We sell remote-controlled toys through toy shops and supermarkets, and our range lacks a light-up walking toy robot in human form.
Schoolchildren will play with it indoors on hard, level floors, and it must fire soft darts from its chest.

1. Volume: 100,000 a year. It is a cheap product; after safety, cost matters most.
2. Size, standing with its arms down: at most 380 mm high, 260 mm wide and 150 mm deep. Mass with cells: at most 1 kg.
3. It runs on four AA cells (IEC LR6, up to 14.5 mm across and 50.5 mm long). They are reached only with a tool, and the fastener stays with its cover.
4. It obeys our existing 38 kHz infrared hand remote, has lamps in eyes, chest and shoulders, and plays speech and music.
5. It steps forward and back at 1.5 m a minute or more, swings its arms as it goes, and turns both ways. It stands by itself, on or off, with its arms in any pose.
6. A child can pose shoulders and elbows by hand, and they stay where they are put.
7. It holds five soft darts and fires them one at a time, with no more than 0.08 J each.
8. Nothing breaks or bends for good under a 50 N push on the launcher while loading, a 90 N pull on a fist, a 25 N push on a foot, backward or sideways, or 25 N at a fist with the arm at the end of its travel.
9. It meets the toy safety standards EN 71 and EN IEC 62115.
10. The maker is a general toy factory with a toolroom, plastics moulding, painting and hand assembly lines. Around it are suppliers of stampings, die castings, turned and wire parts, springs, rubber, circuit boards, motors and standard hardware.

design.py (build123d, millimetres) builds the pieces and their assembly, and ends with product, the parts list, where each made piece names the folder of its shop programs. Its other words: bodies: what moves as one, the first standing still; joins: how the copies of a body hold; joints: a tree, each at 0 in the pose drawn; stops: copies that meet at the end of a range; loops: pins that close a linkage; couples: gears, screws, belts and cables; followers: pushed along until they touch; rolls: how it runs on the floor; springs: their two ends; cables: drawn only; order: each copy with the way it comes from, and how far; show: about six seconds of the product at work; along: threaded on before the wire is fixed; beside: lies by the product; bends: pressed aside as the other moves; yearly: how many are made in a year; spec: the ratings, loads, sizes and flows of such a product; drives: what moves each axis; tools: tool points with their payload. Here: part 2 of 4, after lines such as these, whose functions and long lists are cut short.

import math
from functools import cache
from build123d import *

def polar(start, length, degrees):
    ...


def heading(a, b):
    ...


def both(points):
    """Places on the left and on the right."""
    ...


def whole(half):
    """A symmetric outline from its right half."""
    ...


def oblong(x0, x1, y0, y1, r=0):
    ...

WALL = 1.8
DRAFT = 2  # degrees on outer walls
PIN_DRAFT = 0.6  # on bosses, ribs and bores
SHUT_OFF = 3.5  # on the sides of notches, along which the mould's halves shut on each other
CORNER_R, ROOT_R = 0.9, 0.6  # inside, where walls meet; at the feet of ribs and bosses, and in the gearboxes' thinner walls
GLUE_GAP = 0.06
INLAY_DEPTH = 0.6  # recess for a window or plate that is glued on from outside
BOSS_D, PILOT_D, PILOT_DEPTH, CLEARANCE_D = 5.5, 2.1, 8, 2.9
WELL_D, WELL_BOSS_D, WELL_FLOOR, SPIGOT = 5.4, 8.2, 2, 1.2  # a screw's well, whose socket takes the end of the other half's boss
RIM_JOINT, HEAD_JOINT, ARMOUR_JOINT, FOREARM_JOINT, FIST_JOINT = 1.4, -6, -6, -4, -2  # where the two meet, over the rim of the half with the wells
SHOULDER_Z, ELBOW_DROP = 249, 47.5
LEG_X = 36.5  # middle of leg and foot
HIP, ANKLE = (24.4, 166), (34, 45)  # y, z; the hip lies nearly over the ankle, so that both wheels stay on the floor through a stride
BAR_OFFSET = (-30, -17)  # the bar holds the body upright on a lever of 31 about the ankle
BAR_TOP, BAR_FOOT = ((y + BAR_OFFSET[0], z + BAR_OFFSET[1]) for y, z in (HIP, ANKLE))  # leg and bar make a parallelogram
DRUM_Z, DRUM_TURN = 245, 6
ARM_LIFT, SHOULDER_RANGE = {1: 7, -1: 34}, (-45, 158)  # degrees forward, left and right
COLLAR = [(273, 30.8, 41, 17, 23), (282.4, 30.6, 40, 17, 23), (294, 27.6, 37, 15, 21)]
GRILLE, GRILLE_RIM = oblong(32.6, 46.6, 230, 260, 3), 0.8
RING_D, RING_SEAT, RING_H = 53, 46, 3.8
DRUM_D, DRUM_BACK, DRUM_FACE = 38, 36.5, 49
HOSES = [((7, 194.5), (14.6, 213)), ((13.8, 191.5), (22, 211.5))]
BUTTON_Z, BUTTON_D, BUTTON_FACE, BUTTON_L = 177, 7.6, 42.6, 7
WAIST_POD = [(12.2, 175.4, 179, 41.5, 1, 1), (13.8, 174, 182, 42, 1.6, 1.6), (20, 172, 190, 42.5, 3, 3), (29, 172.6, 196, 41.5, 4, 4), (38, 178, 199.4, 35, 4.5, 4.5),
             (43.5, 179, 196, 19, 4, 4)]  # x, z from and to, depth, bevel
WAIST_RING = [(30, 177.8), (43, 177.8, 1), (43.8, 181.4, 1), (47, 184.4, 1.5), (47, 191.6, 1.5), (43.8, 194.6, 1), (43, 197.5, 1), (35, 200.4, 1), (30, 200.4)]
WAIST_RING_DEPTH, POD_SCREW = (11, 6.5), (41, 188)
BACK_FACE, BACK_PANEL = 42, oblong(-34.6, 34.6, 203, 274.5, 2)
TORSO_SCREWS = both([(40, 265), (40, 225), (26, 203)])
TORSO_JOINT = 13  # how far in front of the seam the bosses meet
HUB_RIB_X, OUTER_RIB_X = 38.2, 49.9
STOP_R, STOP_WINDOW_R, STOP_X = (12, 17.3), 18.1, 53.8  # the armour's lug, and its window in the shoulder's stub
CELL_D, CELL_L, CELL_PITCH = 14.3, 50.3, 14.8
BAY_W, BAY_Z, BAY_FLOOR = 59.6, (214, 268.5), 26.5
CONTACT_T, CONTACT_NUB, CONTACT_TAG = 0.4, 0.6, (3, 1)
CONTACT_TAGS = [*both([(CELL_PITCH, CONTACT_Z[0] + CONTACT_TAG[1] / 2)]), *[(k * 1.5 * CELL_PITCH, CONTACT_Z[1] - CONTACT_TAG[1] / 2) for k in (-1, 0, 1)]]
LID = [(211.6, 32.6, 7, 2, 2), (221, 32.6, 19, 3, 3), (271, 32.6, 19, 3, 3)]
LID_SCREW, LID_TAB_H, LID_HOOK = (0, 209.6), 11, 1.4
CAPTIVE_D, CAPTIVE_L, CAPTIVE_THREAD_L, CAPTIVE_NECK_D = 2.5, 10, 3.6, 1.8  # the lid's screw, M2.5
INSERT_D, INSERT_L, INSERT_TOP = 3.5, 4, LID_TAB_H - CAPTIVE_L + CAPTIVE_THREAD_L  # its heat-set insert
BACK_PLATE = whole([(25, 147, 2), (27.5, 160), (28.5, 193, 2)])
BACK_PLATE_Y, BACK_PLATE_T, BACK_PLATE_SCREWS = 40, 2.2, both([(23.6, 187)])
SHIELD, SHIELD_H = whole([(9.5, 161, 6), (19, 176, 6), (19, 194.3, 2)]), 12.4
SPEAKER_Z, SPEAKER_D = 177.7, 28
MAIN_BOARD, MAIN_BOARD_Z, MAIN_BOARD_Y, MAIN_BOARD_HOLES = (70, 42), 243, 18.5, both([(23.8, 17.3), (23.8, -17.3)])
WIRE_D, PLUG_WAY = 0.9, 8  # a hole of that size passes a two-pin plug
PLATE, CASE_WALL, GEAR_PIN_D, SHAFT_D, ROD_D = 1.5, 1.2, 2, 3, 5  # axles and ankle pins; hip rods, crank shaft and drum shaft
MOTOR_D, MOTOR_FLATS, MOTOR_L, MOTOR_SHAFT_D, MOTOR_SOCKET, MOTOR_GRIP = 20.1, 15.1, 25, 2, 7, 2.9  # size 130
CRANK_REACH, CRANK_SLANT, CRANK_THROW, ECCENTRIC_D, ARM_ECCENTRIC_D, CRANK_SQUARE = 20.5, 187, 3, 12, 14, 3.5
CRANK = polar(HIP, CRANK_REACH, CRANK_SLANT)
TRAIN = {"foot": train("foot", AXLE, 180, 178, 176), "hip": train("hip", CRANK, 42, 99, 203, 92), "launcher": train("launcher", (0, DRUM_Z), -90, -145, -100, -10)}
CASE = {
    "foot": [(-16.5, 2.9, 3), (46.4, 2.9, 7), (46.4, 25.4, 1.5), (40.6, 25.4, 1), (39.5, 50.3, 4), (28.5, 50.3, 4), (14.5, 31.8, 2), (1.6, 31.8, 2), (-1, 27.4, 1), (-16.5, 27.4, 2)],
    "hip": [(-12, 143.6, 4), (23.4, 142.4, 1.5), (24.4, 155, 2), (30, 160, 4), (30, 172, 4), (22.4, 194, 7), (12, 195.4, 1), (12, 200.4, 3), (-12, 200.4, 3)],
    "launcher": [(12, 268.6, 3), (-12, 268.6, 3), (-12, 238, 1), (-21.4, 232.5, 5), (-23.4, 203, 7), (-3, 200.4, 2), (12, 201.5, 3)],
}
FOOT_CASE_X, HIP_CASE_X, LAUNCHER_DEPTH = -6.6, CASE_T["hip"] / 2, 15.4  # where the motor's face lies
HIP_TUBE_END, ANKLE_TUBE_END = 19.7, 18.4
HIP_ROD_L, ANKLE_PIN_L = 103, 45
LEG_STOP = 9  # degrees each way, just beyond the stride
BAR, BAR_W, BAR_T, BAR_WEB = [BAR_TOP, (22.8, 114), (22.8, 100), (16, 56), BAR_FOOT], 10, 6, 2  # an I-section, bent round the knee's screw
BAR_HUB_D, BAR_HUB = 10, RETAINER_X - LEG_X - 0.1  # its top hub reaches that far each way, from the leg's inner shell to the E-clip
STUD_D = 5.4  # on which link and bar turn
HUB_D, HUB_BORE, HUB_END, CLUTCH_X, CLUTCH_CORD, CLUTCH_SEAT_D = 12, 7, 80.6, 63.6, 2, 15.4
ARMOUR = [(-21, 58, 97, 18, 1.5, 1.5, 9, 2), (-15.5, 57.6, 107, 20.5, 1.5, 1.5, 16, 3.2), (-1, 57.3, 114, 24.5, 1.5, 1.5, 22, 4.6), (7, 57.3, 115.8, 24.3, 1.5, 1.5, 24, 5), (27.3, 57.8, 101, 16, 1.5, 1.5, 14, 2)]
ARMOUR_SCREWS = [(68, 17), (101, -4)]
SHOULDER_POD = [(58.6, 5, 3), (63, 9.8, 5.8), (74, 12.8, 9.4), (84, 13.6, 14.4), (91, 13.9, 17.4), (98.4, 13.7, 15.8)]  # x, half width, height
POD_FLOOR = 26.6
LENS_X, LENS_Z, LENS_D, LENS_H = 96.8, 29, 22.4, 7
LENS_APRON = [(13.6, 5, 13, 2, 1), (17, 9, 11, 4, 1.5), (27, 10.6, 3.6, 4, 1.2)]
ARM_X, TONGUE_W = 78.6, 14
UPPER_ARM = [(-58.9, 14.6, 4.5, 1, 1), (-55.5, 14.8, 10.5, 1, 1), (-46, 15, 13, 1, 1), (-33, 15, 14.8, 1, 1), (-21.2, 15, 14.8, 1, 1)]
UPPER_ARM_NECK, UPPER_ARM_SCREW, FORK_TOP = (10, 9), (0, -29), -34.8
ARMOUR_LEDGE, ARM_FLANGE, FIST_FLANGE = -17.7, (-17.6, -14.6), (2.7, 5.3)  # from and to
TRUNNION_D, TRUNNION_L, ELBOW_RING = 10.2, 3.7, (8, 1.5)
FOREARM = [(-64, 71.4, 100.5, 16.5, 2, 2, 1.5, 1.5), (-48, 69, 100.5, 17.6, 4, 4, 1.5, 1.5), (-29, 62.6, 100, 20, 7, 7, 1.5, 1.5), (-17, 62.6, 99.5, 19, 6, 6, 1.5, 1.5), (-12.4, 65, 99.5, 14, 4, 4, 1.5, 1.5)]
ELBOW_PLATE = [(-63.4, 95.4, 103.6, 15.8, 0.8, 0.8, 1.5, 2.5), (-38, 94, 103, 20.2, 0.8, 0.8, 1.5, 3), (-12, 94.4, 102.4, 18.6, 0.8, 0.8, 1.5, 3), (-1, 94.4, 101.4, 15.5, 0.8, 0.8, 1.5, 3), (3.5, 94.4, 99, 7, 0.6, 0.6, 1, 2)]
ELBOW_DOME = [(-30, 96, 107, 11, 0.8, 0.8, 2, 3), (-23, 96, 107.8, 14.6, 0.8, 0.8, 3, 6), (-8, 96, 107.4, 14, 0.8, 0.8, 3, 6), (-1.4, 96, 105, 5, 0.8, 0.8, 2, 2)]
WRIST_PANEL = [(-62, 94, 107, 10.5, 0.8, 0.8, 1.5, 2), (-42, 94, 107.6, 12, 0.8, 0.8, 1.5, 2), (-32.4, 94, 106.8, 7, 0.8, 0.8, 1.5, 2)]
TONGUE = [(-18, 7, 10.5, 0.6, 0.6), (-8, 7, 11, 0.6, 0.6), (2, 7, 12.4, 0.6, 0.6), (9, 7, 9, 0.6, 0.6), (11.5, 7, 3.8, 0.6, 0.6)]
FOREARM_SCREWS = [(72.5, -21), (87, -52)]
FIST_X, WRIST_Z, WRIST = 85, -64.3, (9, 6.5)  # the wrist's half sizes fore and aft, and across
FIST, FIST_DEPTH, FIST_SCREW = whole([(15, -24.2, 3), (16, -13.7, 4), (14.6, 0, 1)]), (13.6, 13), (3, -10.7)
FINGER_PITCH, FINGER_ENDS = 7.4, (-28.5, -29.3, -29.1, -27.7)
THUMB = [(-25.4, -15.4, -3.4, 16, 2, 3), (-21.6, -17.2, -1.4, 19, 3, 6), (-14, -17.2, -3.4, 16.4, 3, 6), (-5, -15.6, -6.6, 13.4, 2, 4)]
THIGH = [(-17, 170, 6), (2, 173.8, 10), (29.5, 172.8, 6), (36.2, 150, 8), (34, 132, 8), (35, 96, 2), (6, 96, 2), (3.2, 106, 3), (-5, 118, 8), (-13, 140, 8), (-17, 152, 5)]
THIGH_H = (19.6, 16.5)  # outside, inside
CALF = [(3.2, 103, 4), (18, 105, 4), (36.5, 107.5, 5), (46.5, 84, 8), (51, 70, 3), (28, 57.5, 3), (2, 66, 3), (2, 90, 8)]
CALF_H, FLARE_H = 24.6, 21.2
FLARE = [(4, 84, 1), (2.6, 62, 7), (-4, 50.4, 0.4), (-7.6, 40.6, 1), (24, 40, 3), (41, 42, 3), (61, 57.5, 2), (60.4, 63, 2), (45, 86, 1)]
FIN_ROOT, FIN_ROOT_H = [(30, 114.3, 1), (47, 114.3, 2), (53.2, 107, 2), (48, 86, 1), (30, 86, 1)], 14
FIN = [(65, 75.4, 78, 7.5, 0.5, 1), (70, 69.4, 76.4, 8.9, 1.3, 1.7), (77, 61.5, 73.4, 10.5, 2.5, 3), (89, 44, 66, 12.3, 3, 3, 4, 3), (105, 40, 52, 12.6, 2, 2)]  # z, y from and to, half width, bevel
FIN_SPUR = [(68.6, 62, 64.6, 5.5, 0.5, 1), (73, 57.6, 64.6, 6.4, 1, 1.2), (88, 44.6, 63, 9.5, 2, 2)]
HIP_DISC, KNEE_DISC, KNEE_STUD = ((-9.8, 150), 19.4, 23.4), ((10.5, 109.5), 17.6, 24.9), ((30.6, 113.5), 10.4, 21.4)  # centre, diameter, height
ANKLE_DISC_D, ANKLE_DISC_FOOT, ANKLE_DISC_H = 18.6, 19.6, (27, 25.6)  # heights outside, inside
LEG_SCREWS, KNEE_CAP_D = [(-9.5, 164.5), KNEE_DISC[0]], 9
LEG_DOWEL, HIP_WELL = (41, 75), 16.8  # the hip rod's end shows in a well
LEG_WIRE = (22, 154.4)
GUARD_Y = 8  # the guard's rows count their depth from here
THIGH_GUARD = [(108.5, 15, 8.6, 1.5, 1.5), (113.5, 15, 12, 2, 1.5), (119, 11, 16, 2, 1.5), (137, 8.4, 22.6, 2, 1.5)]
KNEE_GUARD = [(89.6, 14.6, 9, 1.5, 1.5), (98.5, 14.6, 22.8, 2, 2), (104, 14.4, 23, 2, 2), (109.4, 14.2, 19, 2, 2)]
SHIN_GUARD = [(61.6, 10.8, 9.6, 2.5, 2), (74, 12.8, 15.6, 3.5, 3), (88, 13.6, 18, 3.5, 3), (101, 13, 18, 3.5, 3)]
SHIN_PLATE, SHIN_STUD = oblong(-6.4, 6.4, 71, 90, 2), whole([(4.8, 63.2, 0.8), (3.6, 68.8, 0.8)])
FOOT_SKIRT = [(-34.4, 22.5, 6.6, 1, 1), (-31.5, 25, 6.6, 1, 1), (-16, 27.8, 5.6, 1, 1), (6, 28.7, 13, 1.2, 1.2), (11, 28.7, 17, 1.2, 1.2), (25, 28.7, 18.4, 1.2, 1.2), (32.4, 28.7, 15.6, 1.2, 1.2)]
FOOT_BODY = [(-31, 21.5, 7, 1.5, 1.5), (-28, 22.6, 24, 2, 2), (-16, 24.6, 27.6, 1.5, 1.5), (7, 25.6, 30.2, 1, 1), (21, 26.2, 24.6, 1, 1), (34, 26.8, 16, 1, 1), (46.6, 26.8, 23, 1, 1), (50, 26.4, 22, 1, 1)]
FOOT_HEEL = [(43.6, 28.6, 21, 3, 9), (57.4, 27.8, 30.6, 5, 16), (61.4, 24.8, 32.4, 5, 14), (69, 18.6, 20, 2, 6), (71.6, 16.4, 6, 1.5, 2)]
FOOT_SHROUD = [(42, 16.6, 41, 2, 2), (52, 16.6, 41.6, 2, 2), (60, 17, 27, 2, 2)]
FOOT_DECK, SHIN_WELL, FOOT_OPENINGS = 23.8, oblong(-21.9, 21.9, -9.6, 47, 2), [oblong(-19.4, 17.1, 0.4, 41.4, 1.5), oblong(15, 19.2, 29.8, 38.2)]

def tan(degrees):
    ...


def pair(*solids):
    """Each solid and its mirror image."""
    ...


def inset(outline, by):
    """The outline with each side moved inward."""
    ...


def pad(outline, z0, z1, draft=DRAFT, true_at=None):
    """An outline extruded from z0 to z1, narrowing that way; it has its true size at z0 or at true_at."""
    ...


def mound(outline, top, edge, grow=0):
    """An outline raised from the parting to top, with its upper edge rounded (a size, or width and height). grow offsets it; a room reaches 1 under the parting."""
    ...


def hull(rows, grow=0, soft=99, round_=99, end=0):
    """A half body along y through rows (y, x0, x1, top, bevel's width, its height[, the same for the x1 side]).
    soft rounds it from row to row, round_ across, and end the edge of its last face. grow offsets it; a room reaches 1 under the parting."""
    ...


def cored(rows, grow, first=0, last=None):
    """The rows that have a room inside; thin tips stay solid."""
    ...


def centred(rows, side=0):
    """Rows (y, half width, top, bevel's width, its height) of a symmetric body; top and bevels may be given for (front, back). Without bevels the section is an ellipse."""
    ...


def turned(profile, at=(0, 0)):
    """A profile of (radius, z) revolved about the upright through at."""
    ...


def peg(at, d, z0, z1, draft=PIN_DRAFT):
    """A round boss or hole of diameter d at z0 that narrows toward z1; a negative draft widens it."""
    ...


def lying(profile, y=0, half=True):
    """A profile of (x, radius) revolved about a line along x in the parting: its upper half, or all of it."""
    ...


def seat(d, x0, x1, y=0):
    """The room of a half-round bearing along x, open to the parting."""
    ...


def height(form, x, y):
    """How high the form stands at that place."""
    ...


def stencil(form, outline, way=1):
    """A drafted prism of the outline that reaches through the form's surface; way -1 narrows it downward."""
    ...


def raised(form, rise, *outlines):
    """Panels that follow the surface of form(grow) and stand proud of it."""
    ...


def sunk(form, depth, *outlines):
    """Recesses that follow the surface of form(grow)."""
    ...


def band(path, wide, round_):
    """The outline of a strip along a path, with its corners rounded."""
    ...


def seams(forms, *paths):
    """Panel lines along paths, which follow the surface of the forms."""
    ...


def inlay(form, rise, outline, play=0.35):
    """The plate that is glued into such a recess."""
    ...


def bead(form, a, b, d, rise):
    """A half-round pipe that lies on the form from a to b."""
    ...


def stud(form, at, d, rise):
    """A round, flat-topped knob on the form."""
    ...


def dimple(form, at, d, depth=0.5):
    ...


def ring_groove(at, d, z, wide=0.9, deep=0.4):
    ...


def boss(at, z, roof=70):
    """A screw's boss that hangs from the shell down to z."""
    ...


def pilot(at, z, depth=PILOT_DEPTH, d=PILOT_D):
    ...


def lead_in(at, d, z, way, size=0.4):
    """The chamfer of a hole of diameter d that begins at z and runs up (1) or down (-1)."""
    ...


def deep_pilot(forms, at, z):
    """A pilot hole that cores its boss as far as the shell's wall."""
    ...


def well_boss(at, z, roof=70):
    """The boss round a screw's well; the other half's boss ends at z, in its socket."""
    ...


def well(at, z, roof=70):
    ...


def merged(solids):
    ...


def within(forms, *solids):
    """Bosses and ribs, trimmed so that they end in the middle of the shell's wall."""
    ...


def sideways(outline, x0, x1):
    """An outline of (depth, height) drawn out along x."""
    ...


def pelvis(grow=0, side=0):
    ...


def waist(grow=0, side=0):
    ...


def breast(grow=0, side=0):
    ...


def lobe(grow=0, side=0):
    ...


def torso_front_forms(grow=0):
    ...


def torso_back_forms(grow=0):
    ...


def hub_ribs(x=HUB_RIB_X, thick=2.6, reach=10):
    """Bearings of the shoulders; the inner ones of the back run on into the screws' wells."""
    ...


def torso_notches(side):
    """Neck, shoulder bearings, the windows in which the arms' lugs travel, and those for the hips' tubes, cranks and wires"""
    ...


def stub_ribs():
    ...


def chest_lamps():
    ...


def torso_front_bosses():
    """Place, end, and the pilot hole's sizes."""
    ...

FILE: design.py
def make_torso_front():
    belly = waist()
    with BuildPart() as torso:
        add(torso_front_forms() + stub_ribs())
        add(pair(*[bead(belly, *ends, 4.4, 2.3) for ends in HOSES], bead(breast(), (22.2, 213.4), (27.6, 229), 3, 1.7)))  # hoses
        add(pair(*[bead(belly, polar(at, s, heading(at, to)), polar(at, s + 1.6, heading(at, to)), 5, 2.8) for at, to in HOSES for s in (8, 14.6)]))  # their collars
        add([stud(belly, at, 5.8, 2.6) for at in both([(6.6, 193.4), (13.5, 190.4)])])
        add(pair(*raised(lobe, GRILLE_RIM, inset(GRILLE, -1.8))))
        add(raised(waist, 1.8, whole([(2.4, 197.4, 0.6), (6, 211, 0.6), (5.4, 215, 0.6)])))  # buckle
        add(pair(*raised(waist, 0.6, *[oblong(26, 32.5, z, z + 1.5) for z in (200.6, 203.4, 206.2)])))
        add(raised(pelvis, 1.2, whole([(8.2, 165), (10.8, 176.5), (13, 178.6), (0, 184.4)])))  # plate round the button
        add(pair(*raised(pelvis, 0.6, [(1, 149.5), (10, 149.5), (12, 163.6), (1, 163.6)])))
        add(pair(*raised(breast, 1.1, [(12.4, 271.4), (14.4, 270), (22, 279.4), (19.8, 280.2)], [(16.4, 269.2), (18.6, 267.6), (25.4, 276), (23.4, 277.6)])))  # collar bones
        add(seams([breast], [(-15.6, 280.4), (-9.6, 275.4), (9.6, 275.4), (15.6, 280.4)]), mode=Mode.SUBTRACT)  # gorget
        add(pair(*raised(lobe, 0.5, oblong(31.6, 46, 265, 267), oblong(31.6, 46, 220, 222))))
        add(pair(*seams([lobe], [(36.4, 270.6), (48, 270.6)], [(36.4, 216.4), (48, 216.4)])), mode=Mode.SUBTRACT)
        add(torso_front_forms(-WALL), mode=Mode.SUBTRACT)
        add(pair(*sunk(lobe, INLAY_DEPTH, GRILLE)), mode=Mode.SUBTRACT)
        add(stencil(waist(1.8), whole([(1.1, 200), (3.6, 211.6)]), -1) - waist(1), mode=Mode.SUBTRACT)
        add(pair(*[dimple(lobe(), (x, z), 1.6, 0.4) for x in (33.6, 45.4) for z in (225.6, 263.4)]), mode=Mode.SUBTRACT)  # rivets
        add([dimple(pelvis(0.6), at, 1.3, 0.4) for at in both([(4, 152.5), (7.6, 152.5), (5.8, 155.6)])], mode=Mode.SUBTRACT)
        cradle = pair(*[pad(oblong(3.4, 4.6, *z), 0.1 - CASE["hip"][0][0], 45, -PIN_DRAFT) for z in ((147.6, 156), (188, 196))])  # holds the hip gearbox in the back's slots
        add(within(torso_front_forms, *[boss(at, z) for at, z, *_ in torso_front_bosses()], *hub_ribs(), *cradle))
        add([pilot(*b) for b in torso_front_bosses()] + torso_notches(0), mode=Mode.SUBTRACT)
        add(turned([(0, RING_SEAT - 5), (DRUM_D / 2 + 0.6, RING_SEAT - 5), (DRUM_D / 2 + 0.6, RING_SEAT + 1), (0, RING_SEAT + 1)], (0, DRUM_Z)), mode=Mode.SUBTRACT)
        add([peg((x, DRUM_Z + y), 4.3, RING_SEAT + 1, RING_SEAT - 5) for x, y in chest_lamps()], mode=Mode.SUBTRACT)
        add([peg((0, BUTTON_Z), BUTTON_D + 0.7, 44, 36.4), peg((0, 195), 2, 44, 38)], mode=Mode.SUBTRACT)
    return torso.part


def collar(grow=0):
    return hull(centred(COLLAR), grow, 0)


def waist_knob():
    """Half of it lies on the waist's pod, half on the torso's back."""
    return lying([(46, 3), (48.2, 2.7), (48.9, 1.8), (49.1, 0.6)], POD_SCREW[1])


def collar_hollow():
    rows = [(y, w - WALL, top - WALL, a - 0.6, b - 0.6) for y, w, top, a, b in COLLAR[1:]]
    lower = hull(centred([rows[0], (rows[1][0] + 4, *(v - 1 for v in rows[1][1:]))]), 0, 0)
    return [lower, sideways([(-1, 283), (26, 294.3), (26, 300), (-1, 300)], -35, 35)]


def bay(grow=0):
    return pad(oblong(-BAY_W / 2 - grow, BAY_W / 2 + grow, BAY_Z[0] - grow, BAY_Z[1] + grow), BACK_FACE + 1, BAY_FLOOR - grow, PIN_DRAFT, BACK_FACE)


def bay_room():
    """The bay, and the ribs that keep the cells apart."""
    with BuildPart() as room:
        add(bay())
        fillet(room.edges().filter_by_position(Axis.Z, 0, BACK_FACE), CORNER_R)
        add([pad(oblong(k * CELL_PITCH - 0.7, k * CELL_PITCH + 0.7, BAY_Z[0] + 6, BAY_Z[1] - 6), BAY_FLOOR - 0.5, BAY_FLOOR + 3.4) for k in (-1, 0, 1)], mode=Mode.SUBTRACT)
        fillet(room.edges(Select.NEW), ROOT_R)
    return room.part


def hook_slots():
    return pair(pad(oblong(CELL_PITCH - 2.2, CELL_PITCH + 2.2, BAY_Z[1] - 0.3, BAY_Z[1] + 2.4), BAY_FLOOR - 3, BACK_FACE - WALL + 0.1, SHUT_OFF, BACK_FACE - WALL))


def main_board_screws():
    return [(x, MAIN_BOARD_Z + y) for x, y in MAIN_BOARD_HOLES]


def make_torso_back():
    floor = BAY_FLOOR - WALL
    with BuildPart() as torso:
        add(torso_back_forms() + stub_ribs())
        add([collar(), *pair(waist_knob())])
        add(seams([collar], [(-23, 286), (-8, 286), (-6, 289), (6, 289), (8, 286), (23, 286)]), mode=Mode.SUBTRACT)
        add(pair(*[turned([(0, 5), (2.9, 5), (2.5, 32), (1.5, 33.4), (0, 33.4)], (36.5, z)) for z in (182, 194.4)]))  # pipes along the waist
        add(pair(*raised(lambda grow: lobe(grow, 1), 0.7, oblong(35.5, 46.5, 232, 258, 1.5))))
        add(torso_back_forms(-WALL) + collar_hollow(), mode=Mode.SUBTRACT)
        bay_box = pad(oblong(-BAY_W / 2 - 2.6, BAY_W / 2 + 2.6, BAY_Z[0] - WALL, BAY_Z[1] + WALL), BACK_FACE, floor, PIN_DRAFT)
        motor_end, motor_z = HIP_CASE_X + MOTOR_L + 0.25, TRAIN["hip"][0][1]
        keeper = pad(oblong(-motor_end - 5, -motor_end, motor_z - 5.6, motor_z - 4.4), 1.5, 45, -PIN_DRAFT)  # keeps the hip motor in its socket
        add(within(torso_back_forms, bay_box, keeper, *hub_ribs(reach=13.6), *hub_ribs(OUTER_RIB_X + 0.5, 2.4), *[well_boss(at, -TORSO_JOINT) for at in TORSO_SCREWS],
                   *[boss(at, BACK_PLATE_Y - 8) for at in BACK_PLATE_SCREWS]))
        roots = torso.edges(Select.NEW).filter_by_position(Axis.Y, BAY_Z[0] - WALL - 0.1, COLLAR[0][0])
        fillet([roots.filter_by(Axis.X, tolerance=0.1).sort_by(SortBy.LENGTH)[-1], *[edge for edge in roots if abs(edge.center().X) > BACK_PANEL[1][0]]], ROOT_R)  # under the bay, and in the shoulders
        add([boss(at, MAIN_BOARD_Y, floor + 0.5) for at in main_board_screws()] + [peg(LID_SCREW, 2 * INSERT_D + 0.1, BACK_FACE - 0.5, BACK_FACE + INSERT_TOP)])
        add(pad(oblong(-2.5, 2.5, BAY_Z[0] - 1.7, BAY_Z[0] - 0.5), MOTOR_L + 1.7 - LAUNCHER_DEPTH, floor + 0.5, -PIN_DRAFT))  # keeps the launcher's motor in its socket
        add(bay_room(), mode=Mode.SUBTRACT)
        add([*torso_notches(1), *hook_slots(), *[well(at, -TORSO_JOINT) for at in TORSO_SCREWS], *[pilot(at, MAIN_BOARD_Y, 7) for at in main_board_screws()]], mode=Mode.SUBTRACT)
        add([peg(LID_SCREW, INSERT_D, BACK_FACE + INSERT_TOP + 0.1, BACK_FACE + INSERT_TOP - INSERT_L - 1, 0.2), *[peg(at, PILOT_D, BACK_PLATE_Y + 1, BACK_PLATE_Y - 6.8) for at in BACK_PLATE_SCREWS]], mode=Mode.SUBTRACT)
        add([peg((0, 186), PLUG_WAY + 0.1, 42, 36), *[peg(at, CLEARANCE_D, 8, 3) for at in both([POD_SCREW])]], mode=Mode.SUBTRACT)
        with Locations(*[(x, y, floor - 1) for x, y in CONTACT_TAGS]):
            Box(*CONTACT_TAG, WALL + CORNER_R + 1.1, align=BASE, mode=Mode.SUBTRACT)
    return torso.part


def make_light_ring():
    outer, inner = RING_D / 2, DRUM_D / 2 + 0.6
    with BuildPart() as ring:
        with BuildSketch(Plane.XZ):
            with BuildLine():
                Polyline((outer - 0.2, 1.4), (outer, 0), (outer - 1.5, 0), (outer - 2, 1.1), (inner + 2.2, 2.4), (inner + 1.3, 2.4), (inner + 1.2, 0), (inner, 0), (inner + 0.1, RING_H - 0.4), (inner + 0.5, RING_H), (inner + 1.6, RING_H))
                ThreePointArc((inner + 1.6, RING_H), (outer - 2.6, 2.95), (outer - 0.2, 1.4))
            make_face()
        revolve()
        with PolarLocations(0, 4):
            add([pad(oblong(inner + 2.4, outer - 1.6, y - 0.55, y + 0.55), 2.1, 3.75, 8) for y in (-4, -2, 0, 2, 4)])  # groups of ribs between the lamps
    return ring.part


def make_left_grille():
    x0, x1, y0, y1 = GRILLE[0][0], GRILLE[1][0], GRILLE[0][1], GRILLE[2][1]
    wide, high = 2.2, 3.8
    places = [((x0 + x1) / 2 + wide * i / 2, (y0 + y1) / 2 + high * j / 2) for i in range(-5, 6) for j in range(-6, 7) if (i + j) % 2 == 0]
    with BuildPart() as grille:
        add(inlay(lobe, 0.55, GRILLE))
        knurl = [pad([(x + wide * 0.42, y), (x, y + high * 0.42), (x - wide * 0.42, y), (x, y - high * 0.42)], z + 0.1, z + 1, 14) for x, y in places for z in [height(lobe(), x, y)]]
        add(knurl)
    return grille.part


def make_right_grille():
    return mirror(make_left_grille(), Plane.YZ)


def waist_pod(grow=0):
    rows = [(x, -z1, -z0, *rest) for x, z0, z1, *rest in cored(WAIST_POD, grow, 1)]
    return hull(rows, grow, 5, 2).rotate(Axis.Z, -90)


def waist_pod_forms(grow=0):
    return [waist_pod(grow), mound(WAIST_RING, WAIST_RING_DEPTH[0], 0.6, grow)]


def waist_pod_host(gap=GLUE_GAP):
    """The torso, and two notches that end the pod's walls square where they would run out to a knife edge on it"""
    below = sideways([(-1, 166), (-1, 182 + gap), (17.4, 181.6 + gap), (29, 168)], 10, 40) & pad(oblong(7, 37.8 + gap, 160, 185), -2, 30, SHUT_OFF, 0)
    return [waist(gap), pelvis(gap), below, pad(oblong(14, 20.6, 176.4, 183.6), 25, 36.8, SHUT_OFF, 36.8)]

def make_left_waist_pod():
    eye = (29, 185)
    with BuildPart() as pod:
        add([*waist_pod_forms(), waist_knob()])
        add(sunk(waist_pod, 0.5, [(17, 178.4, 1.5), (30, 178.4, 7), (36, 190.5, 3), (25, 190, 7)]), mode=Mode.SUBTRACT)
        add(stud(waist_pod(), eye, 8, 1))
        face = height(waist_pod(), *eye) + 1
        add([pad(oblong(-1.7, 1.7, -0.6, 0.6), 2, -0.4).rotate(Axis.Z, 40).translate((*eye, face)), ring_groove(eye, 5.6, face, 0.7, 0.3)], mode=Mode.SUBTRACT)
        add(waist_pod_forms(-WALL) + waist_pod_host(), mode=Mode.SUBTRACT)
        add(within(waist_pod_forms, boss(POD_SCREW, WALL - WAIST_RING_DEPTH[1])))
        add(pilot(POD_SCREW, WALL - WAIST_RING_DEPTH[1], 21), mode=Mode.SUBTRACT)
    return pod.part


def make_right_waist_pod():
    return mirror(make_left_waist_pod(), Plane.YZ)


def make_button():
    """Pushed on the switch's square stem, and captive behind the shell by its flange; its face is z = 0."""
    with BuildPart() as button:
        add(peg((0, 0), BUTTON_D + 0.1, -BUTTON_L, 0))
        fillet(button.edges().group_by(Axis.Z)[-1], 0.6)
        add(peg((0, 0), BUTTON_D + 2.2, -BUTTON_L, 1 - BUTTON_L))
        with Locations((0, 0, -BUTTON_L)):
            Box(2.96, 2.96, 2.2, align=(Align.CENTER, Align.CENTER, Align.MIN), mode=Mode.SUBTRACT)
            Cylinder(1.2, BUTTON_L - WALL, align=(Align.CENTER, Align.CENTER, Align.MIN), mode=Mode.SUBTRACT)
        add(ring_groove((0, 0), 4.4, 0, 0.7, 0.3), mode=Mode.SUBTRACT)
    return button.part


@cache
def lid_body(grow=0):
    return hull(centred(LID), grow, 1.5, 3, CORNER_R * (grow < -1))


@cache
def tank(grow=0):
    return hull([(222, 11.4, 31, 20.4, 3, 3), (228, 10.8, 31.6, 24.4, 5.5, 5), (268, 10.8, 31.6, 24.4, 5.5, 5)], grow, 0, 99, CORNER_R * (grow < -1))


def lid_forms(grow=0):
    spine = hull(centred([(222.4, 8.4, 19.6, 0.8, 0.8), (229, 8.4, 22, 0.8, 0.8), (269, 8.4, 22, 0.8, 0.8)]), grow, 0, 0)
    return [lid_body(grow), spine, mound(oblong(-5.8, 5.8, LID_SCREW[1] - 5.6, LID_SCREW[1] + 11.4, 1), LID_TAB_H, 0.8, grow), *pair(tank(grow))]


def make_battery_lid():
    stem = BAY_Z[1] - 0.3
    with BuildPart() as lid:
        add(lid_forms())
        add([pad(oblong(-6, 6, y0, y1, 0.6), 21, top, 8) for y0, y1, top in ((233, 243, 23.8), (246, 254, 23.4), (256, 263, 24.2))])
        add([pad(oblong(-4.6, 4.6, y - 0.5, y + 0.5), top + 0.1, top - 0.35, 8) for top, ys in ((23.8, (235.6, 238, 240.4)), (23.4, (248.8, 251.2))) for y in ys], mode=Mode.SUBTRACT)
        add(pair(*raised(tank, 0.7, oblong(17.6, 24.8, 241, 261, 0.6))))
        add(pair(*seams([tank, lid_body], *[[(10, y), (34, y)] for y in (234, 264.4)])), mode=Mode.SUBTRACT)  # straps
        add(lid_forms(-WALL), mode=Mode.SUBTRACT)
        add(within(lid_forms, *[pad(oblong(-25, 25, y - 0.85, y + 0.85), 25, BAY_FLOOR + CELL_D + 0.3 - BACK_FACE, PIN_DRAFT) for y in (232, 251)]))  # hold the cells down
        fillet(lid.edges(Select.NEW), ROOT_R)
        hook = [(18, stem - 2.2), (-3.4, stem - 1.7), (-3.4, stem + LID_HOOK), (-1.9, stem + LID_HOOK), (-1.9, stem), (0, stem), (0, stem + 1.5), (18, stem + 1.2)]
        add(pair(sideways(hook, CELL_PITCH - 2.4, CELL_PITCH + 2.4) & pad(oblong(CELL_PITCH - 1.9, CELL_PITCH + 1.9, stem - 5, stem + 5), -4, 20, -PIN_DRAFT)))
        stand = oblong(CAPTIVE_D / 2 + 0.3, CAPTIVE_D / 2 + 1.3, LID_SCREW[1] - 4.6, LID_SCREW[1] + 3)  # bears on the insert, and leaves the undone screw's thread room to draw back
        add(pair(pad(stand, INSERT_TOP, LID_TAB_H - 0.9, -PIN_DRAFT)))
        add(peg(LID_SCREW, CAPTIVE_NECK_D + 0.3, LID_TAB_H + 1, LID_TAB_H - 3, 0), mode=Mode.SUBTRACT)  # the screw is driven through once, and then stays in the lid
    return lid.part


def back_plate_forms(grow=0):
    return [mound(SHIELD, SHIELD_H, 1, grow), mound(oblong(-8.4, 8.4, 188, 202.2, 1), SHIELD_H - 0.6, 1, grow)]


def make_back_plate():
    ports = [(0, SPEAKER_Z - 7), *both([(7, SPEAKER_Z + 6)])]
    land = SHIELD_H - WALL
    with BuildPart() as plate:
        add([pad(BACK_PLATE, 0, BACK_PLATE_T), *back_plate_forms()])
        add(pair(*[pad(oblong(20.5, 26, y, y + 1.8), 1, BACK_PLATE_T + 1.6, 8) for y in (172.5, 176.5)]))
        add(pad(whole([(15, 149, 1), (17.6, 159.4, 1)]), 1, BACK_PLATE_T + 1, 20))
        add(pad(inset(SHIELD, 1.5), SHIELD_H - 0.3, SHIELD_H + 0.6, 10) - pad(inset(SHIELD, 3), SHIELD_H + 1, SHIELD_H - 0.5, 10))  # rim
        add([*[peg(at, 7, SHIELD_H - 0.5, SHIELD_H + 0.7, 10) for at in ports], pad(oblong(-5, 5, ports[1][1] - 0.9, ports[1][1] + 0.9), SHIELD_H - 0.3, SHIELD_H + 0.5, 10)])
        add(back_plate_forms(-WALL), mode=Mode.SUBTRACT)
        add(turned([(SPEAKER_D / 2 - 2.2, land + 0.4), (SPEAKER_D / 2 - 2, land - 1), (SPEAKER_D / 2 - 0.5, land - 1), (SPEAKER_D / 2 - 0.3, land + 0.4)], (0, SPEAKER_Z)))  # the speaker's seat
        add([*[peg(at, 3, SHIELD_H + 1, land - 0.5) for at in ports], *[peg(at, CLEARANCE_D, -1, 4) for at in BACK_PLATE_SCREWS]], mode=Mode.SUBTRACT)  # sound holes
    return plate.part


# ======== Arms. The halves are drawn for the left front and the right back; the others are their mirror images

@cache
def armour(grow=0):
    return hull(ARMOUR, grow, 0.9, (1, 1, 14, 0.8), CORNER_R * (grow < -1))


def armour_forms(grow=0):
    return [armour(grow)]


def lens_notch(gap):
    side = LENS_D / 2 + gap
    outline = [(-1, LENS_APRON[0][0] - gap - 0.35), (4.4 + gap, LENS_APRON[0][0] - gap), (8.8 + gap, 16.6), (side - 0.6, 22), (side, 27), (side, 32), (-1, 32)]
    return sideways(outline, LENS_X - 1, 120) & pad(oblong(LENS_X, 121, 10, 34), -2, side + 1, SHUT_OFF, side - 0.3)


def armour_notches():
    half, deep = UPPER_ARM_NECK
    return [seat(HUB_D + 0.3, 55, CLUTCH_X - 2), seat(CLUTCH_SEAT_D, CLUTCH_X - 2, CLUTCH_X + 2), seat(HUB_D + 0.3, ARM_X - 2, ARM_X + 2), lens_notch(0.15),
            pad(oblong(80, LENS_X + 1, 22, 30), -1, 6, SHUT_OFF), pad(oblong(ARM_X - half - 0.3, ARM_X + half + 0.3, -23, ARMOUR_LEDGE + 1), -1, deep + 0.15, SHUT_OFF, 0)]


def armour_half(back):
    with BuildPart() as half:
        add(armour())
        add(sunk(armour, 0.5, [(96, 5), (103.4, 5.2), (103.4, 0.6), (99, 0.6)], [(105, 5.2), (110.6, 5.4), (109, 0.6), (105, 0.6)]), mode=Mode.SUBTRACT)  # vents
        add(seams([armour], [(59.4, 6.6), (117, 6.6)], [(59.4, -1.6), (95.4, -1.6)]), mode=Mode.SUBTRACT)  # belt
        add(armour(-WALL), mode=Mode.SUBTRACT)
        saddles = [pad(oblong(x - half_t, x + half_t, -11, 11), 26, 0, PIN_DRAFT) for x, half_t in ((CLUTCH_X, 1.5), (ARM_X, 1.1))]  # round the friction ring, and over the arm's load
        web = pad(oblong(58.4, 66, STOP_R[0] + 2, STOP_R[0] + 3.8), 26, 0, PIN_DRAFT)  # backs the lug
        ledge = pad(oblong(56, ARM_X + 18, -22, ARMOUR_LEDGE), 0.1, 26, -PIN_DRAFT)  # on which the upper arm hangs
        add(within(armour_forms, saddles[1], ledge, *[well_boss(at, ARMOUR_JOINT) if back else boss(at, -ARMOUR_JOINT) for at in ARMOUR_SCREWS]))
        fillet(half.edges(Select.NEW).filter_by_position(Axis.Y, ARMOUR_LEDGE + 0.05, ARMOUR[-1][0]), ROOT_R)
        add(within(armour_forms, saddles[0], *[web] * back))
        add([*armour_notches(), *[well(at, ARMOUR_JOINT) if back else deep_pilot(armour_forms, at, -ARMOUR_JOINT) for at in ARMOUR_SCREWS]], mode=Mode.SUBTRACT)
        if back:  # the lug ends the arm's travel on the torso's front shell, so that no linkage bears a forced arm
            far = SHOULDER_RANGE[1] - 90
            add(sideways([(0, STOP_R[0]), (0, STOP_R[1]), polar((0, 0), STOP_R[1], far), polar((0, 0), STOP_R[0] + 1.1, far)], STOP_X, 58.8))
    return half.part


def make_left_armour_front():
    return armour_half(False)


def make_right_armour_front():
    return mirror(armour_half(False), Plane.YZ)


def make_right_armour_back():
    return armour_half(True)


def make_left_armour_back():
    return mirror(armour_half(True), Plane.YZ)


@cache
def shoulder_pod(grow=0):
    rows = [*SHOULDER_POD[1:-1], (LENS_X, *SHOULDER_POD[-1][1:])] if grow < -1 else SHOULDER_POD
    return hull(centred([(x, w, top, 0.5 * w, 0.55 * top) for x, w, top in rows]), grow)


def shoulder_pod_notches(gap=GLUE_GAP):
    """The armour's roof, and the mouths for the lens and its lamp."""
    ridge = ARMOUR[-1][0] - POD_FLOOR + gap
    roof = Solid.extrude(Face(Wire.make_polygon([(-16, 50, -1), (-16, 50, ridge - 16 * tan(DRAFT)), (0, 50, ridge), (16, 50, ridge - 16 * tan(DRAFT)), (16, 50, -1)])), (0, 55, 0))
    axis = LENS_Z - POD_FLOOR
    mouths = [(LENS_D + 0.3, LENS_X + 0.03 - gap), (8.6, LENS_X - 3)]
    jambs = [pad(oblong(-d / 2 - 0.02, d / 2 + 0.02, x, 101), -1, axis, 0) for d, x in mouths]
    arches = [lying([(x, d / 2), (101, d / 2)]).rotate(Axis.Z, 90).translate((0, 0, axis)) for d, x in mouths]
    return [roof, *[s.rotate(Axis((0, LENS_X, axis + LENS_D / 2), (1, 0, 0)), -PIN_DRAFT) for s in jambs + arches]]


def make_shoulder_pod():
    with BuildPart() as pod:
        add(shoulder_pod())
        add([dimple(shoulder_pod(), at, 1.6, 0.4) for at in both([(9.4, 86), (9.4, 90.4), (7, 88.4)])], mode=Mode.SUBTRACT)
        add(seams([shoulder_pod], [(-15, 93.6), (15, 93.6)]), mode=Mode.SUBTRACT)
        add([shoulder_pod(-WALL), *shoulder_pod_notches()], mode=Mode.SUBTRACT)
    return pod.part


def lens_forms(grow=0):
    r, top, floor = LENS_D / 2 + grow, LENS_H + grow, -(grow < 0)
    side = Wire([Edge.make_line((0, 0, floor), (r, 0, floor)), Edge.make_line((r, 0, floor), (r - 0.15, 0, top - 3.2)),
                 Edge.make_three_point_arc((r - 0.15, 0, top - 3.2), (r * 0.52, 0, top - 0.82), (0, 0, top)), Edge.make_line((0, 0, top), (0, 0, floor))])
    return [Solid.revolve(Face(side), 360, Axis.Z).rotate(Axis.Z, 70).translate((0, LENS_Z, 0)), hull(centred(LENS_APRON), grow, 3, 3)]


def make_shoulder_lens():
    with BuildPart() as lens:
        add(lens_forms())
        add(lens_forms(-1.5), mode=Mode.SUBTRACT)
        add(peg((0, LENS_Z), 7.4, -2.6, LENS_H - 1.1, -PIN_DRAFT))  # holds the lamp
        add(peg((0, LENS_Z), 5, LENS_H - 1.6, -3, -PIN_DRAFT), mode=Mode.SUBTRACT)
    return lens.part


@cache
def upper_arm(grow=0):
    return hull(centred(cored(UPPER_ARM, grow, 1)), grow, 99, 1)


def upper_arm_forms(grow=0):
    half, deep = UPPER_ARM_NECK
    return [upper_arm(grow), mound(oblong(-half, half, -27, ARM_FLANGE[1] - 0.4), deep, 1, grow)]


def fork(grow=0):
    half = TONGUE_W / 2 + 0.25 + grow
    return pad(oblong(-half, half, -70, FORK_TOP + grow), -1.5, 18, -1, 0)


def elbow_seat():
    return seat(TRUNNION_D + 0.2, -TONGUE_W / 2 - TRUNNION_L - 0.6, TONGUE_W / 2 + TRUNNION_L + 0.6, -ELBOW_DROP)


def upper_arm_half(back):
    half, deep = UPPER_ARM_NECK
    with BuildPart() as arm:
        add(upper_arm_forms())
        add(pad(oblong(-half - 3, half + 3, *ARM_FLANGE), 0, deep + 2.5, 1))  # flange, trapped in the armour
        add(pair(hull([(-38, 13, 15.5, 2.2, 0.3, 0.3), (-31, 13, 15.8, 6.6, 0.3, 0.3), (-22, 13, 15.8, 6.6, 0.3, 0.3)], 0, 0, 0)))
        add(pair(pad(oblong(8, 14, UPPER_ARM[0][0] - 0.6, UPPER_ARM[1][0] + 2), 0, 11)) * back)  # heels, on which the straightened forearm stops
        add(raised(upper_arm, 0.5, oblong(-11.5, 11.5, -32.8, -22.6, 1)))
        add(pair(*seams([upper_arm], [(6, -40.4), (16, -40.4)])), mode=Mode.SUBTRACT)
        add(merged(upper_arm_forms(-WALL)) - pad(oblong(-10.6, 10.6, -70, FORK_TOP + WALL), -2, 18, -1, 0), mode=Mode.SUBTRACT)
        wide = 3.4 if back else 2.2
        web = pad(oblong(-wide, wide, FORK_TOP + 1, UPPER_ARM_SCREW[1]), 0.4, 16, -PIN_DRAFT)
        haunches = pair(pad(oblong(half - 1.4, 14, UPPER_ARM[-1][0] - 2.8, UPPER_ARM[-1][0] - 1), 0, 16, -PIN_DRAFT))  # lead a pull from the walls into the neck
        add(within(upper_arm_forms, web, *haunches, well_boss(UPPER_ARM_SCREW, RIM_JOINT) if back else boss(UPPER_ARM_SCREW, -RIM_JOINT)))
        add([fork(), elbow_seat(), well(UPPER_ARM_SCREW, RIM_JOINT) if back else deep_pilot(upper_arm_forms, UPPER_ARM_SCREW, -RIM_JOINT)], mode=Mode.SUBTRACT)
    return arm.part


def make_upper_arm_front():
    return upper_arm_half(False)


def make_upper_arm_back():
    return upper_arm_half(True)


@cache
def forearm(grow=0):
    return hull(FOREARM, grow, 2, 1.5)


def elbow_dome(grow=0):
    return hull(ELBOW_DOME, grow, 99, 2)


def forearm_forms(grow=0):
    return [forearm(grow), hull(centred(cored(TONGUE, grow, 0, -1)), grow, 99, 0).translate((ARM_X, 0, 0)), hull(cored(ELBOW_PLATE, grow, 0, -1), grow, 6, 0),
            elbow_dome(grow), hull(WRIST_PANEL, grow, 2, 0)]


def cuff_notch():
    return pad(oblong(FIST_X - WRIST[1], FIST_X + WRIST[1], WRIST_Z - 2, WRIST_Z + 4), -1, WRIST[0] + 0.15, SHUT_OFF, WRIST[0])


def trunnion():
    x, groove = TONGUE_W / 2, ELBOW_RING[0] / 2
    return lying([(x - 1.2, groove), (x + 2.2, groove), (x + 2.4, TRUNNION_D / 2), (x + TRUNNION_L - 0.3, TRUNNION_D / 2), (x + TRUNNION_L, TRUNNION_D / 2 - 0.6)])


def forearm_half(back):
    with BuildPart() as arm:
        add(forearm_forms() + [t.translate((ARM_X, 0, 0)) for t in pair(trunnion())])
        add(lying([(105.4, 5.6), (108.4, 4.4), (109.4, 1.6)], -38.4))  # knob on the wrist panel
        add(hull([(-59, 106, 108.2, 6.6, 0.3, 0.3), (-48, 106, 108.5, 6.6, 0.3, 0.3)], 0, 0, 0))
        add(hull([(-28.5, 105, 108.6, 8.6, 0.3, 0.3), (-23, 105, 108.8, 9, 0.3, 0.3)], 0, 0, 0))
        add(raised(forearm, 0.8, *[oblong(71.4 + k * 0.8, 84, -30 - 4.2 * k, -27.4 - 4.2 * k, 0.5) for k in range(5)]))  # ribs
        add(raised(forearm, 0.5, oblong(85.6, 92.4, -47, -16)) if not back else [])
        plate = hull(ELBOW_PLATE, 0, 6, 0)
        add([bead(plate, (97.4, -16), (97.5, -28), 2.6, 1.4), bead(plate, (97.5, -27), (97.6, -35), 3.8, 2.2)])  # piston
        add(seams([elbow_dome], [(103.6, -20), (109, -20)]), mode=Mode.SUBTRACT)
        add(seams([forearm], [(68, -49.6), (82.6, -49.6)] if back else [(68, -49.6), (93.4, -49.6)], [(64.6, -25), (84.6, -25)]), mode=Mode.SUBTRACT)
        add(forearm_forms(-WALL), mode=Mode.SUBTRACT)
        add(within(forearm_forms, *[well_boss(at, FOREARM_JOINT) if back else boss(at, -FOREARM_JOINT) for at in FOREARM_SCREWS]))
        add([cuff_notch(), *[well(at, FOREARM_JOINT) if back else deep_pilot(forearm_forms, at, -FOREARM_JOINT) for at in FOREARM_SCREWS]], mode=Mode.SUBTRACT)
    return arm.part


def make_left_forearm_front():
    return forearm_half(False)


def make_right_forearm_front():
    return mirror(forearm_half(False), Plane.YZ)


def make_right_forearm_back():
    return forearm_half(True)


def make_left_forearm_back():
    return mirror(forearm_half(True), Plane.YZ)


def fist_forms(grow, palm):
    """x points back, y up the arm; palm: the half with finger tips and thumb."""
    fingers = [mound(oblong(x - 4.2, x + 4.2, end, -16.2 + palm * 1.5, 3), (11.4, 14.6)[palm], (3.2, 5), grow) for k, end in enumerate(FINGER_ENDS) for x in [(k - 1.5) * FINGER_PITCH]]
    return [mound(FIST, FIST_DEPTH[palm], 2.6, grow), mound(oblong(-WRIST[0], WRIST[0], -6, FIST_FLANGE[1] - 0.4), WRIST[1], 1, grow), *fingers] + [hull(THUMB, grow, 99, 3)] * palm


def fist_half(palm):
    top = FIST_DEPTH[0]
    with BuildPart() as fist:
        add(fist_forms(0, palm))
        add(pad(oblong(-WRIST[0] - 2.4, WRIST[0] + 2.4, *FIST_FLANGE), 0, WRIST[1] + 2.4, 1))  # flange, trapped in the cuff
        add(lying([(-18.2, 3.6), (-17.9, 5.4), (-14, 5.7)], -18.2))
        if not palm:
            knuckles = [(-7.6, -17.3), (6.6, -17.3)]
            add([peg(at, 8.4, top - 1.5, top + 1.9, 4) for at in knuckles])
            add([pad(oblong(-12.4, -8.6, y, y + 1), top - 1, top + 0.6, 8) for y in (-11, -9.2, -7.4, -5.6, -3.8)])
            add([*[ring_groove(at, 5, top + 1.9) for at in knuckles], pad(oblong(-7, -3, -10.8, -2.8), top + 1, top - 0.5)], mode=Mode.SUBTRACT)
        add(fist_forms(-WALL, palm), mode=Mode.SUBTRACT)
        add(within(lambda grow: fist_forms(grow, palm), well_boss(FIST_SCREW, FIST_JOINT) if palm else boss(FIST_SCREW, -FIST_JOINT)))
        add(well(FIST_SCREW, FIST_JOINT) if palm else pilot(FIST_SCREW, -FIST_JOINT, 9), mode=Mode.SUBTRACT)
    return fist.part


def make_left_fist_back():
    return fist_half(False)


def make_right_fist_back():
    return mirror(fist_half(False), Plane.YZ)


def make_right_fist_palm():
    return fist_half(True)


def make_left_fist_palm():
    return mirror(fist_half(True), Plane.YZ)


# ======== Legs. The shells are drawn for the left outside and the right inside; the others are their mirror images

@cache
def thigh(grow=0, inner=0):
    return mound(THIGH, THIGH_H[inner], (2.2, 2.2) if inner else (4.4, 7), grow)


@cache
def calf(grow=0):
    return mound(CALF, CALF_H, (5, 7), grow)


@cache
def flare(grow=0):
    return mound(FLARE, FLARE_H, 1.2, grow)


def disc(at, d, top, grow, low=0):
    r, low = d / 2 + grow, low - (grow < 0)
    return turned([(0, low), (r, low), (r - (top - low) * tan(1), top + grow - 0.7), (r - (top - low) * tan(1) - 0.7, top + grow), (0, top + grow)], at)


def fin(grow=0):
    return hull(cored(FIN, grow, 1), grow, 5, 0)


def fins(grow):
    return [mound(FIN_ROOT, FIN_ROOT_H, (2.5, 4), grow), fin(grow), hull(cored(FIN_SPUR, grow, 1), grow, 0, 0)]


def leg_forms(grow, inner):
    (at, d, top) = HIP_DISC
    barrel_ = peg(at, d + 2 * grow, -(grow < 0), 3.4 + grow, 30) if inner else disc(at, d, top, grow)
    return [thigh(grow, inner), calf(grow), flare(grow), *fins(grow), barrel_, disc(*KNEE_DISC, grow), disc(*KNEE_STUD, grow), disc(ANKLE, ANKLE_DISC_D, ANKLE_DISC_H[inner], grow, ANKLE_DISC_FOOT)]


def ankle_notch(more=0):
    """The shin is open underneath, for the foot."""
    return pad([(-5.2, 30), (58, 30), (58.2, 59.6), (52, 60), (-2.9, 46), (-5.2, 42)], -1, ANKLE_DISC_FOOT - 0.1 + more, SHUT_OFF)


def crank_slot(wide):
    ends = CRANK_REACH - CRANK_THROW - wide / 2 - 0.4, CRANK_REACH + CRANK_THROW + wide / 2 + 0.4
    return [(*polar(polar(HIP, x, CRANK_SLANT), y, CRANK_SLANT + 90), wide / 2) for x, y in ((ends[0], -wide / 2), (ends[1], -wide / 2), (ends[1], wide / 2), (ends[0], wide / 2))]


def bar_slot(rim=0):
    """The leg swings past the bar's rod; the slot's ends are its stops."""
    way, half = heading(HIP, BAR_TOP) + 90, ROD_D / 2 + 0.4 + rim
    middle, end = polar(BAR_TOP, 0.2, way + 90), math.hypot(*BAR_OFFSET) * math.sin(math.radians(LEG_STOP)) + half - 0.2
    return [(*polar(polar(middle, x, way), y, way + 90), half) for x, y in ((-end, -half), (end, -half), (end, half), (-end, half))]


def leg_half(inner):
    def forms(grow=0):
        return leg_forms(grow, inner)

    top, pin, rod = THIGH_H[inner], SHAFT_D + 0.2, ROD_D + 0.2
    with BuildPart() as leg:
        add(forms())
        add(raised(calf, 0.6, [(4.4, 86), (17, 87.6), (19, 92), (26, 93), (29, 89.4), (41, 91), (46, 73), (28, 63), (4.4, 69)]))
        add([pad([polar(at, d, way + a) for d, a in ((4.2, 18), (4.2, 162), (4.2, 198), (4.2, 342))], FLARE_H - 1, CALF_H - 1.4, 8) for at, way in (((12, 62), -20), ((22, 58.4), -20), ((35.4, 60), 28), ((45, 65.2), 28))])  # clamps
        add(raised(flare, 0.5, [(-5, 42.4), (23, 42), (23, 47.4), (-1.6, 49.6)], [(44.6, 46.6), (58.6, 57.6), (57.4, 62), (42, 50.6)]))
        add(seams([fin], [(56.4, 83), (66, 92.4)]) + seams([flare], [(-5.4, 50.6), (-0.6, 50.6)]) + seams([calf], [(5, 98.4), (12.6, 93.8), (17.4, 95.4), (20.4, 102.4)]), mode=Mode.SUBTRACT)
        if not inner:
            add(seams([thigh], [(-4.2, 139.6), (-1.2, 134), (4.6, 130.4), (8.2, 123.6), (8.8, 119.6)], [(29.8, 148.4), (37, 150)]), mode=Mode.SUBTRACT)
            add([bead(thigh(), (30.6, 126), (30.6, 146), 2.6, 1), bead(thigh(), (30.6, 119.6), (30.6, 126.6), 3.6, 1.6)])  # piston
            add(raised(thigh, 0.8, [(7.4, 151), (24, 163), (29, 149, 2), (27.6, 122), (23, 122.6), (12, 140, 6)]))
            add([peg((x, y), 2.2, top + 2, top + 0.2, 4) for x, y in ((16, 139.4), (20.4, 139.4), (24.8, 139.4), (19, 135.2), (23.6, 135.2), (22.6, 131))], mode=Mode.SUBTRACT)
        add([ring_groove(ANKLE, 10, ANKLE_DISC_H[inner]), ring_groove(KNEE_STUD[0], 6, KNEE_STUD[2], 0.7), *[peg(at, 2.6, CALF_H + 2, CALF_H - 0.1, 4) for at in ((9.6, 73), (37, 86.4), LEG_DOWEL)]], mode=Mode.SUBTRACT)
        add(ring_groove(KNEE_DISC[0], KNEE_CAP_D, KNEE_DISC[2]) if inner else ring_groove(HIP_DISC[0], 10.6, HIP_DISC[2]), mode=Mode.SUBTRACT)
        add([*forms(-WALL), ankle_notch()], mode=Mode.SUBTRACT)
        add(pad(oblong(49.2, 53, 85.5, 88.6), -1, 7.4), mode=Mode.SUBTRACT)  # blunts the wall between the rooms of fin and spur
        hub = 7.5 if inner else 4
        hip_boss = peg(HIP, ROD_D + 3.8, hub, 30, -PIN_DRAFT)
        posts = [boss(at, -RIM_JOINT) if inner else well_boss(at, RIM_JOINT) for at in LEG_SCREWS] + [peg(LEG_DOWEL, 2.4, -3, 30, -1.5) if inner else boss(LEG_DOWEL, 0)]
        webs = [(CRANK[0] - 8.4, CRANK[0] + 6, CRANK[1] + 6, top - 3.4), (HIP[0] - 3.4, HIP[0] + 9, HIP[1] - 2, top - 7)] if inner else [
            (LEG_SCREWS[0][0] - 3.3, LEG_SCREWS[0][0] + 3.3, LEG_SCREWS[0][1], 0.6), (HIP[0] - 3.6, HIP[0] + 9, HIP[1], 5.4)]
        posts += [pad(oblong(y0, y1, z, 176), low, 22, -PIN_DRAFT) for y0, y1, z, low in webs]  # to the wall
        rims = [pad(crank_slot(ECCENTRIC_D + 3), 18, top - 3.6, 1), pad(bar_slot(2.2), 18, BAR_HUB + 0.2, 1)]  # round the slots
        add(within(forms, hip_boss, peg(ANKLE, 6.6, ANKLE_TUBE_END + 0.3, 30, -PIN_DRAFT), *posts, *rims * inner))
        add([deep_pilot(forms, at, -RIM_JOINT) if inner else well(at, RIM_JOINT) for at in LEG_SCREWS], mode=Mode.SUBTRACT)
        add([peg(ANKLE, pin + 0.1, ANKLE_TUBE_END - 1, ANKLE_PIN_L / 2 + 0.3), lead_in(ANKLE, pin + 0.1, ANKLE_TUBE_END + 0.3, 1, 0.6), lead_in(HIP, rod + 0.1, hub, 1, 0.5)], mode=Mode.SUBTRACT)
        if inner:
            add([peg(HIP, rod + 0.15, hub - 0.5, top + 1), pad(crank_slot(ECCENTRIC_D + 0.3), top - 5, top + 1, 0.5, top), pad(bar_slot(), top - 5, top + 1, 0.5, top), peg(LEG_WIRE, PLUG_WAY + 0.1, top - 3, top + 1)], mode=Mode.SUBTRACT)
        else:
            add([peg(LEG_DOWEL, 2.8, -0.1, 20), peg(HIP, rod + 0.15, hub - 0.5, HIP_ROD_L / 2 - LEG_X + 0.3), peg(HIP, CLEARANCE_D, hub, HIP_WELL + 0.5, 0), peg(HIP, WELL_D, HIP_WELL, 30, -PIN_DRAFT),
                 peg(KNEE_DISC[0], KNEE_CAP_D, KNEE_DISC[2] + 1, KNEE_DISC[2] - 1, 0)], mode=Mode.SUBTRACT)
    return leg.part


def make_left_leg_outside():
    return leg_half(0)

def make_right_leg_outside():
    return mirror(leg_half(0), Plane.YZ)


def make_right_leg_inside():
    return leg_half(1)


def make_left_leg_inside():
    return mirror(leg_half(1), Plane.YZ)


def make_knee_cap():
    """Hides the knee's screw. Glued, so that a child can't pick it off; it is renewed when the leg is opened."""
    with BuildPart() as cap:
        Cylinder(KNEE_CAP_D / 2 - 0.03, 1.4, align=(Align.CENTER, Align.CENTER, Align.MIN))
        chamfer(cap.edges().group_by(Axis.Z)[-1], 0.4)
    return cap.part


@cache
def shin_guard(grow=0):
    return hull(centred(SHIN_GUARD), grow, 99, 2)


def guard_forms(grow=0):
    return [hull(centred(KNEE_GUARD), grow, 1.5, 1), shin_guard(grow)] + [hull(centred(THIGH_GUARD), grow, 3, 1)] * (grow > -1)


def guard_host(gap=GLUE_GAP):
    """The front of both leg shells, as the guard's mould sees it."""
    half = [mound(THIGH, 22, 1, gap), mound(CALF, 22, 1, gap), mound(FLARE, 22, 1, gap), disc(*KNEE_DISC, gap)]
    return pair(*[s.rotate(Axis.Y, 90).translate((0, 0, GUARD_Y)) for s in half])


def make_knee_guard():
    with BuildPart() as guard:
        add(guard_forms())
        add(sunk(shin_guard, INLAY_DEPTH, SHIN_PLATE, SHIN_STUD), mode=Mode.SUBTRACT)
        add(guard_forms(-WALL) + guard_host(), mode=Mode.SUBTRACT)
    return guard.part


def make_shin_plate():
    with BuildPart() as plate:
        add(inlay(shin_guard, 1.2, SHIN_PLATE))
    return plate.part


def make_shin_stud():
    with BuildPart() as plate:
        add(inlay(shin_guard, 1, SHIN_STUD))
    return plate.part


def flat_link(path, wide, thick, eyes):
    """A flat bar along a path, with an eye (outside diameter, hole) at each end."""
    with BuildPart() as link:
        with BuildSketch():
            for a, b in zip(path, path[1:]):
                with Locations(((a[0] + b[0]) / 2, (a[1] + b[1]) / 2)):
                    SlotCenterToCenter(math.dist(a, b), wide, rotation=heading(a, b))
            for at, (outside, hole) in zip((path[0], path[-1]), eyes):
                with Locations(at):
                    Circle(outside / 2)
                    Circle(hole / 2, mode=Mode.SUBTRACT)
        extrude(amount=thick)
    return link.part


def make_leg_bar():
    """Alike on both sides of z = 0, so that it serves either leg."""
    foot_d, top = STUD_D + 3.8, BAR_T / 2
    web = [polar(BAR[0], 7, heading(*BAR[:2])), *BAR[1:-1], polar(BAR[-1], 6.5, heading(BAR[-1], BAR[-2]))]
    shank = band(BAR, BAR_W, 3)
    shank[len(BAR) - 1:len(BAR) + 1] = band(BAR, foot_d - 1, 0)[len(BAR) - 1:len(BAR) + 1]
    shank[0], shank[-1] = band(BAR, BAR_HUB_D - 1, 0)[::2 * len(BAR) - 1]
    with BuildPart() as bar:
        add([pad(shank, 0, top - 0.2, 1), peg(BAR_TOP, BAR_HUB_D, 0, BAR_HUB), peg(BAR_FOOT, foot_d, 0, top)])
        add(pad(band(web, BAR_W - 4.4, 1.5), top, BAR_WEB / 2, 2), mode=Mode.SUBTRACT)
        add([peg(BAR_TOP, ROD_D + 0.2, 0, BAR_HUB + 1, -PIN_DRAFT), lead_in(BAR_TOP, ROD_D + 0.45, BAR_HUB, -1), peg(BAR_FOOT, STUD_D + 0.2, 0, top + 1, -PIN_DRAFT), lead_in(BAR_FOOT, STUD_D + 0.25, top, -1, 0.3)],
            mode=Mode.SUBTRACT)
        mirror(about=Plane.XY)
    return bar.part


# ======== Feet. The cover stands on z = 0; the sole is drawn upside down, with its rim on z = 0

@cache
def foot_body(grow=0):
    return hull(centred(FOOT_BODY), grow, (1.5, 4, 8, 6, 6, 0), 0)


def foot_skirt(grow=0):
    return hull(centred(FOOT_SKIRT), grow, 2, 0)


def foot_forms(grow=0):
    deck = mound(oblong(-23.4, 23.4, 4, 56, 1), FOOT_DECK + 0.5, 0.6, grow)
    return [foot_body(grow), foot_skirt(grow), hull(centred(FOOT_HEEL), grow, 0, 0), hull(centred(FOOT_SHROUD), grow, 1.5, 1), deck]


def shin_well(grow=0):
    return pad(inset(SHIN_WELL, -grow), FOOT_DECK - grow, 60, -1)
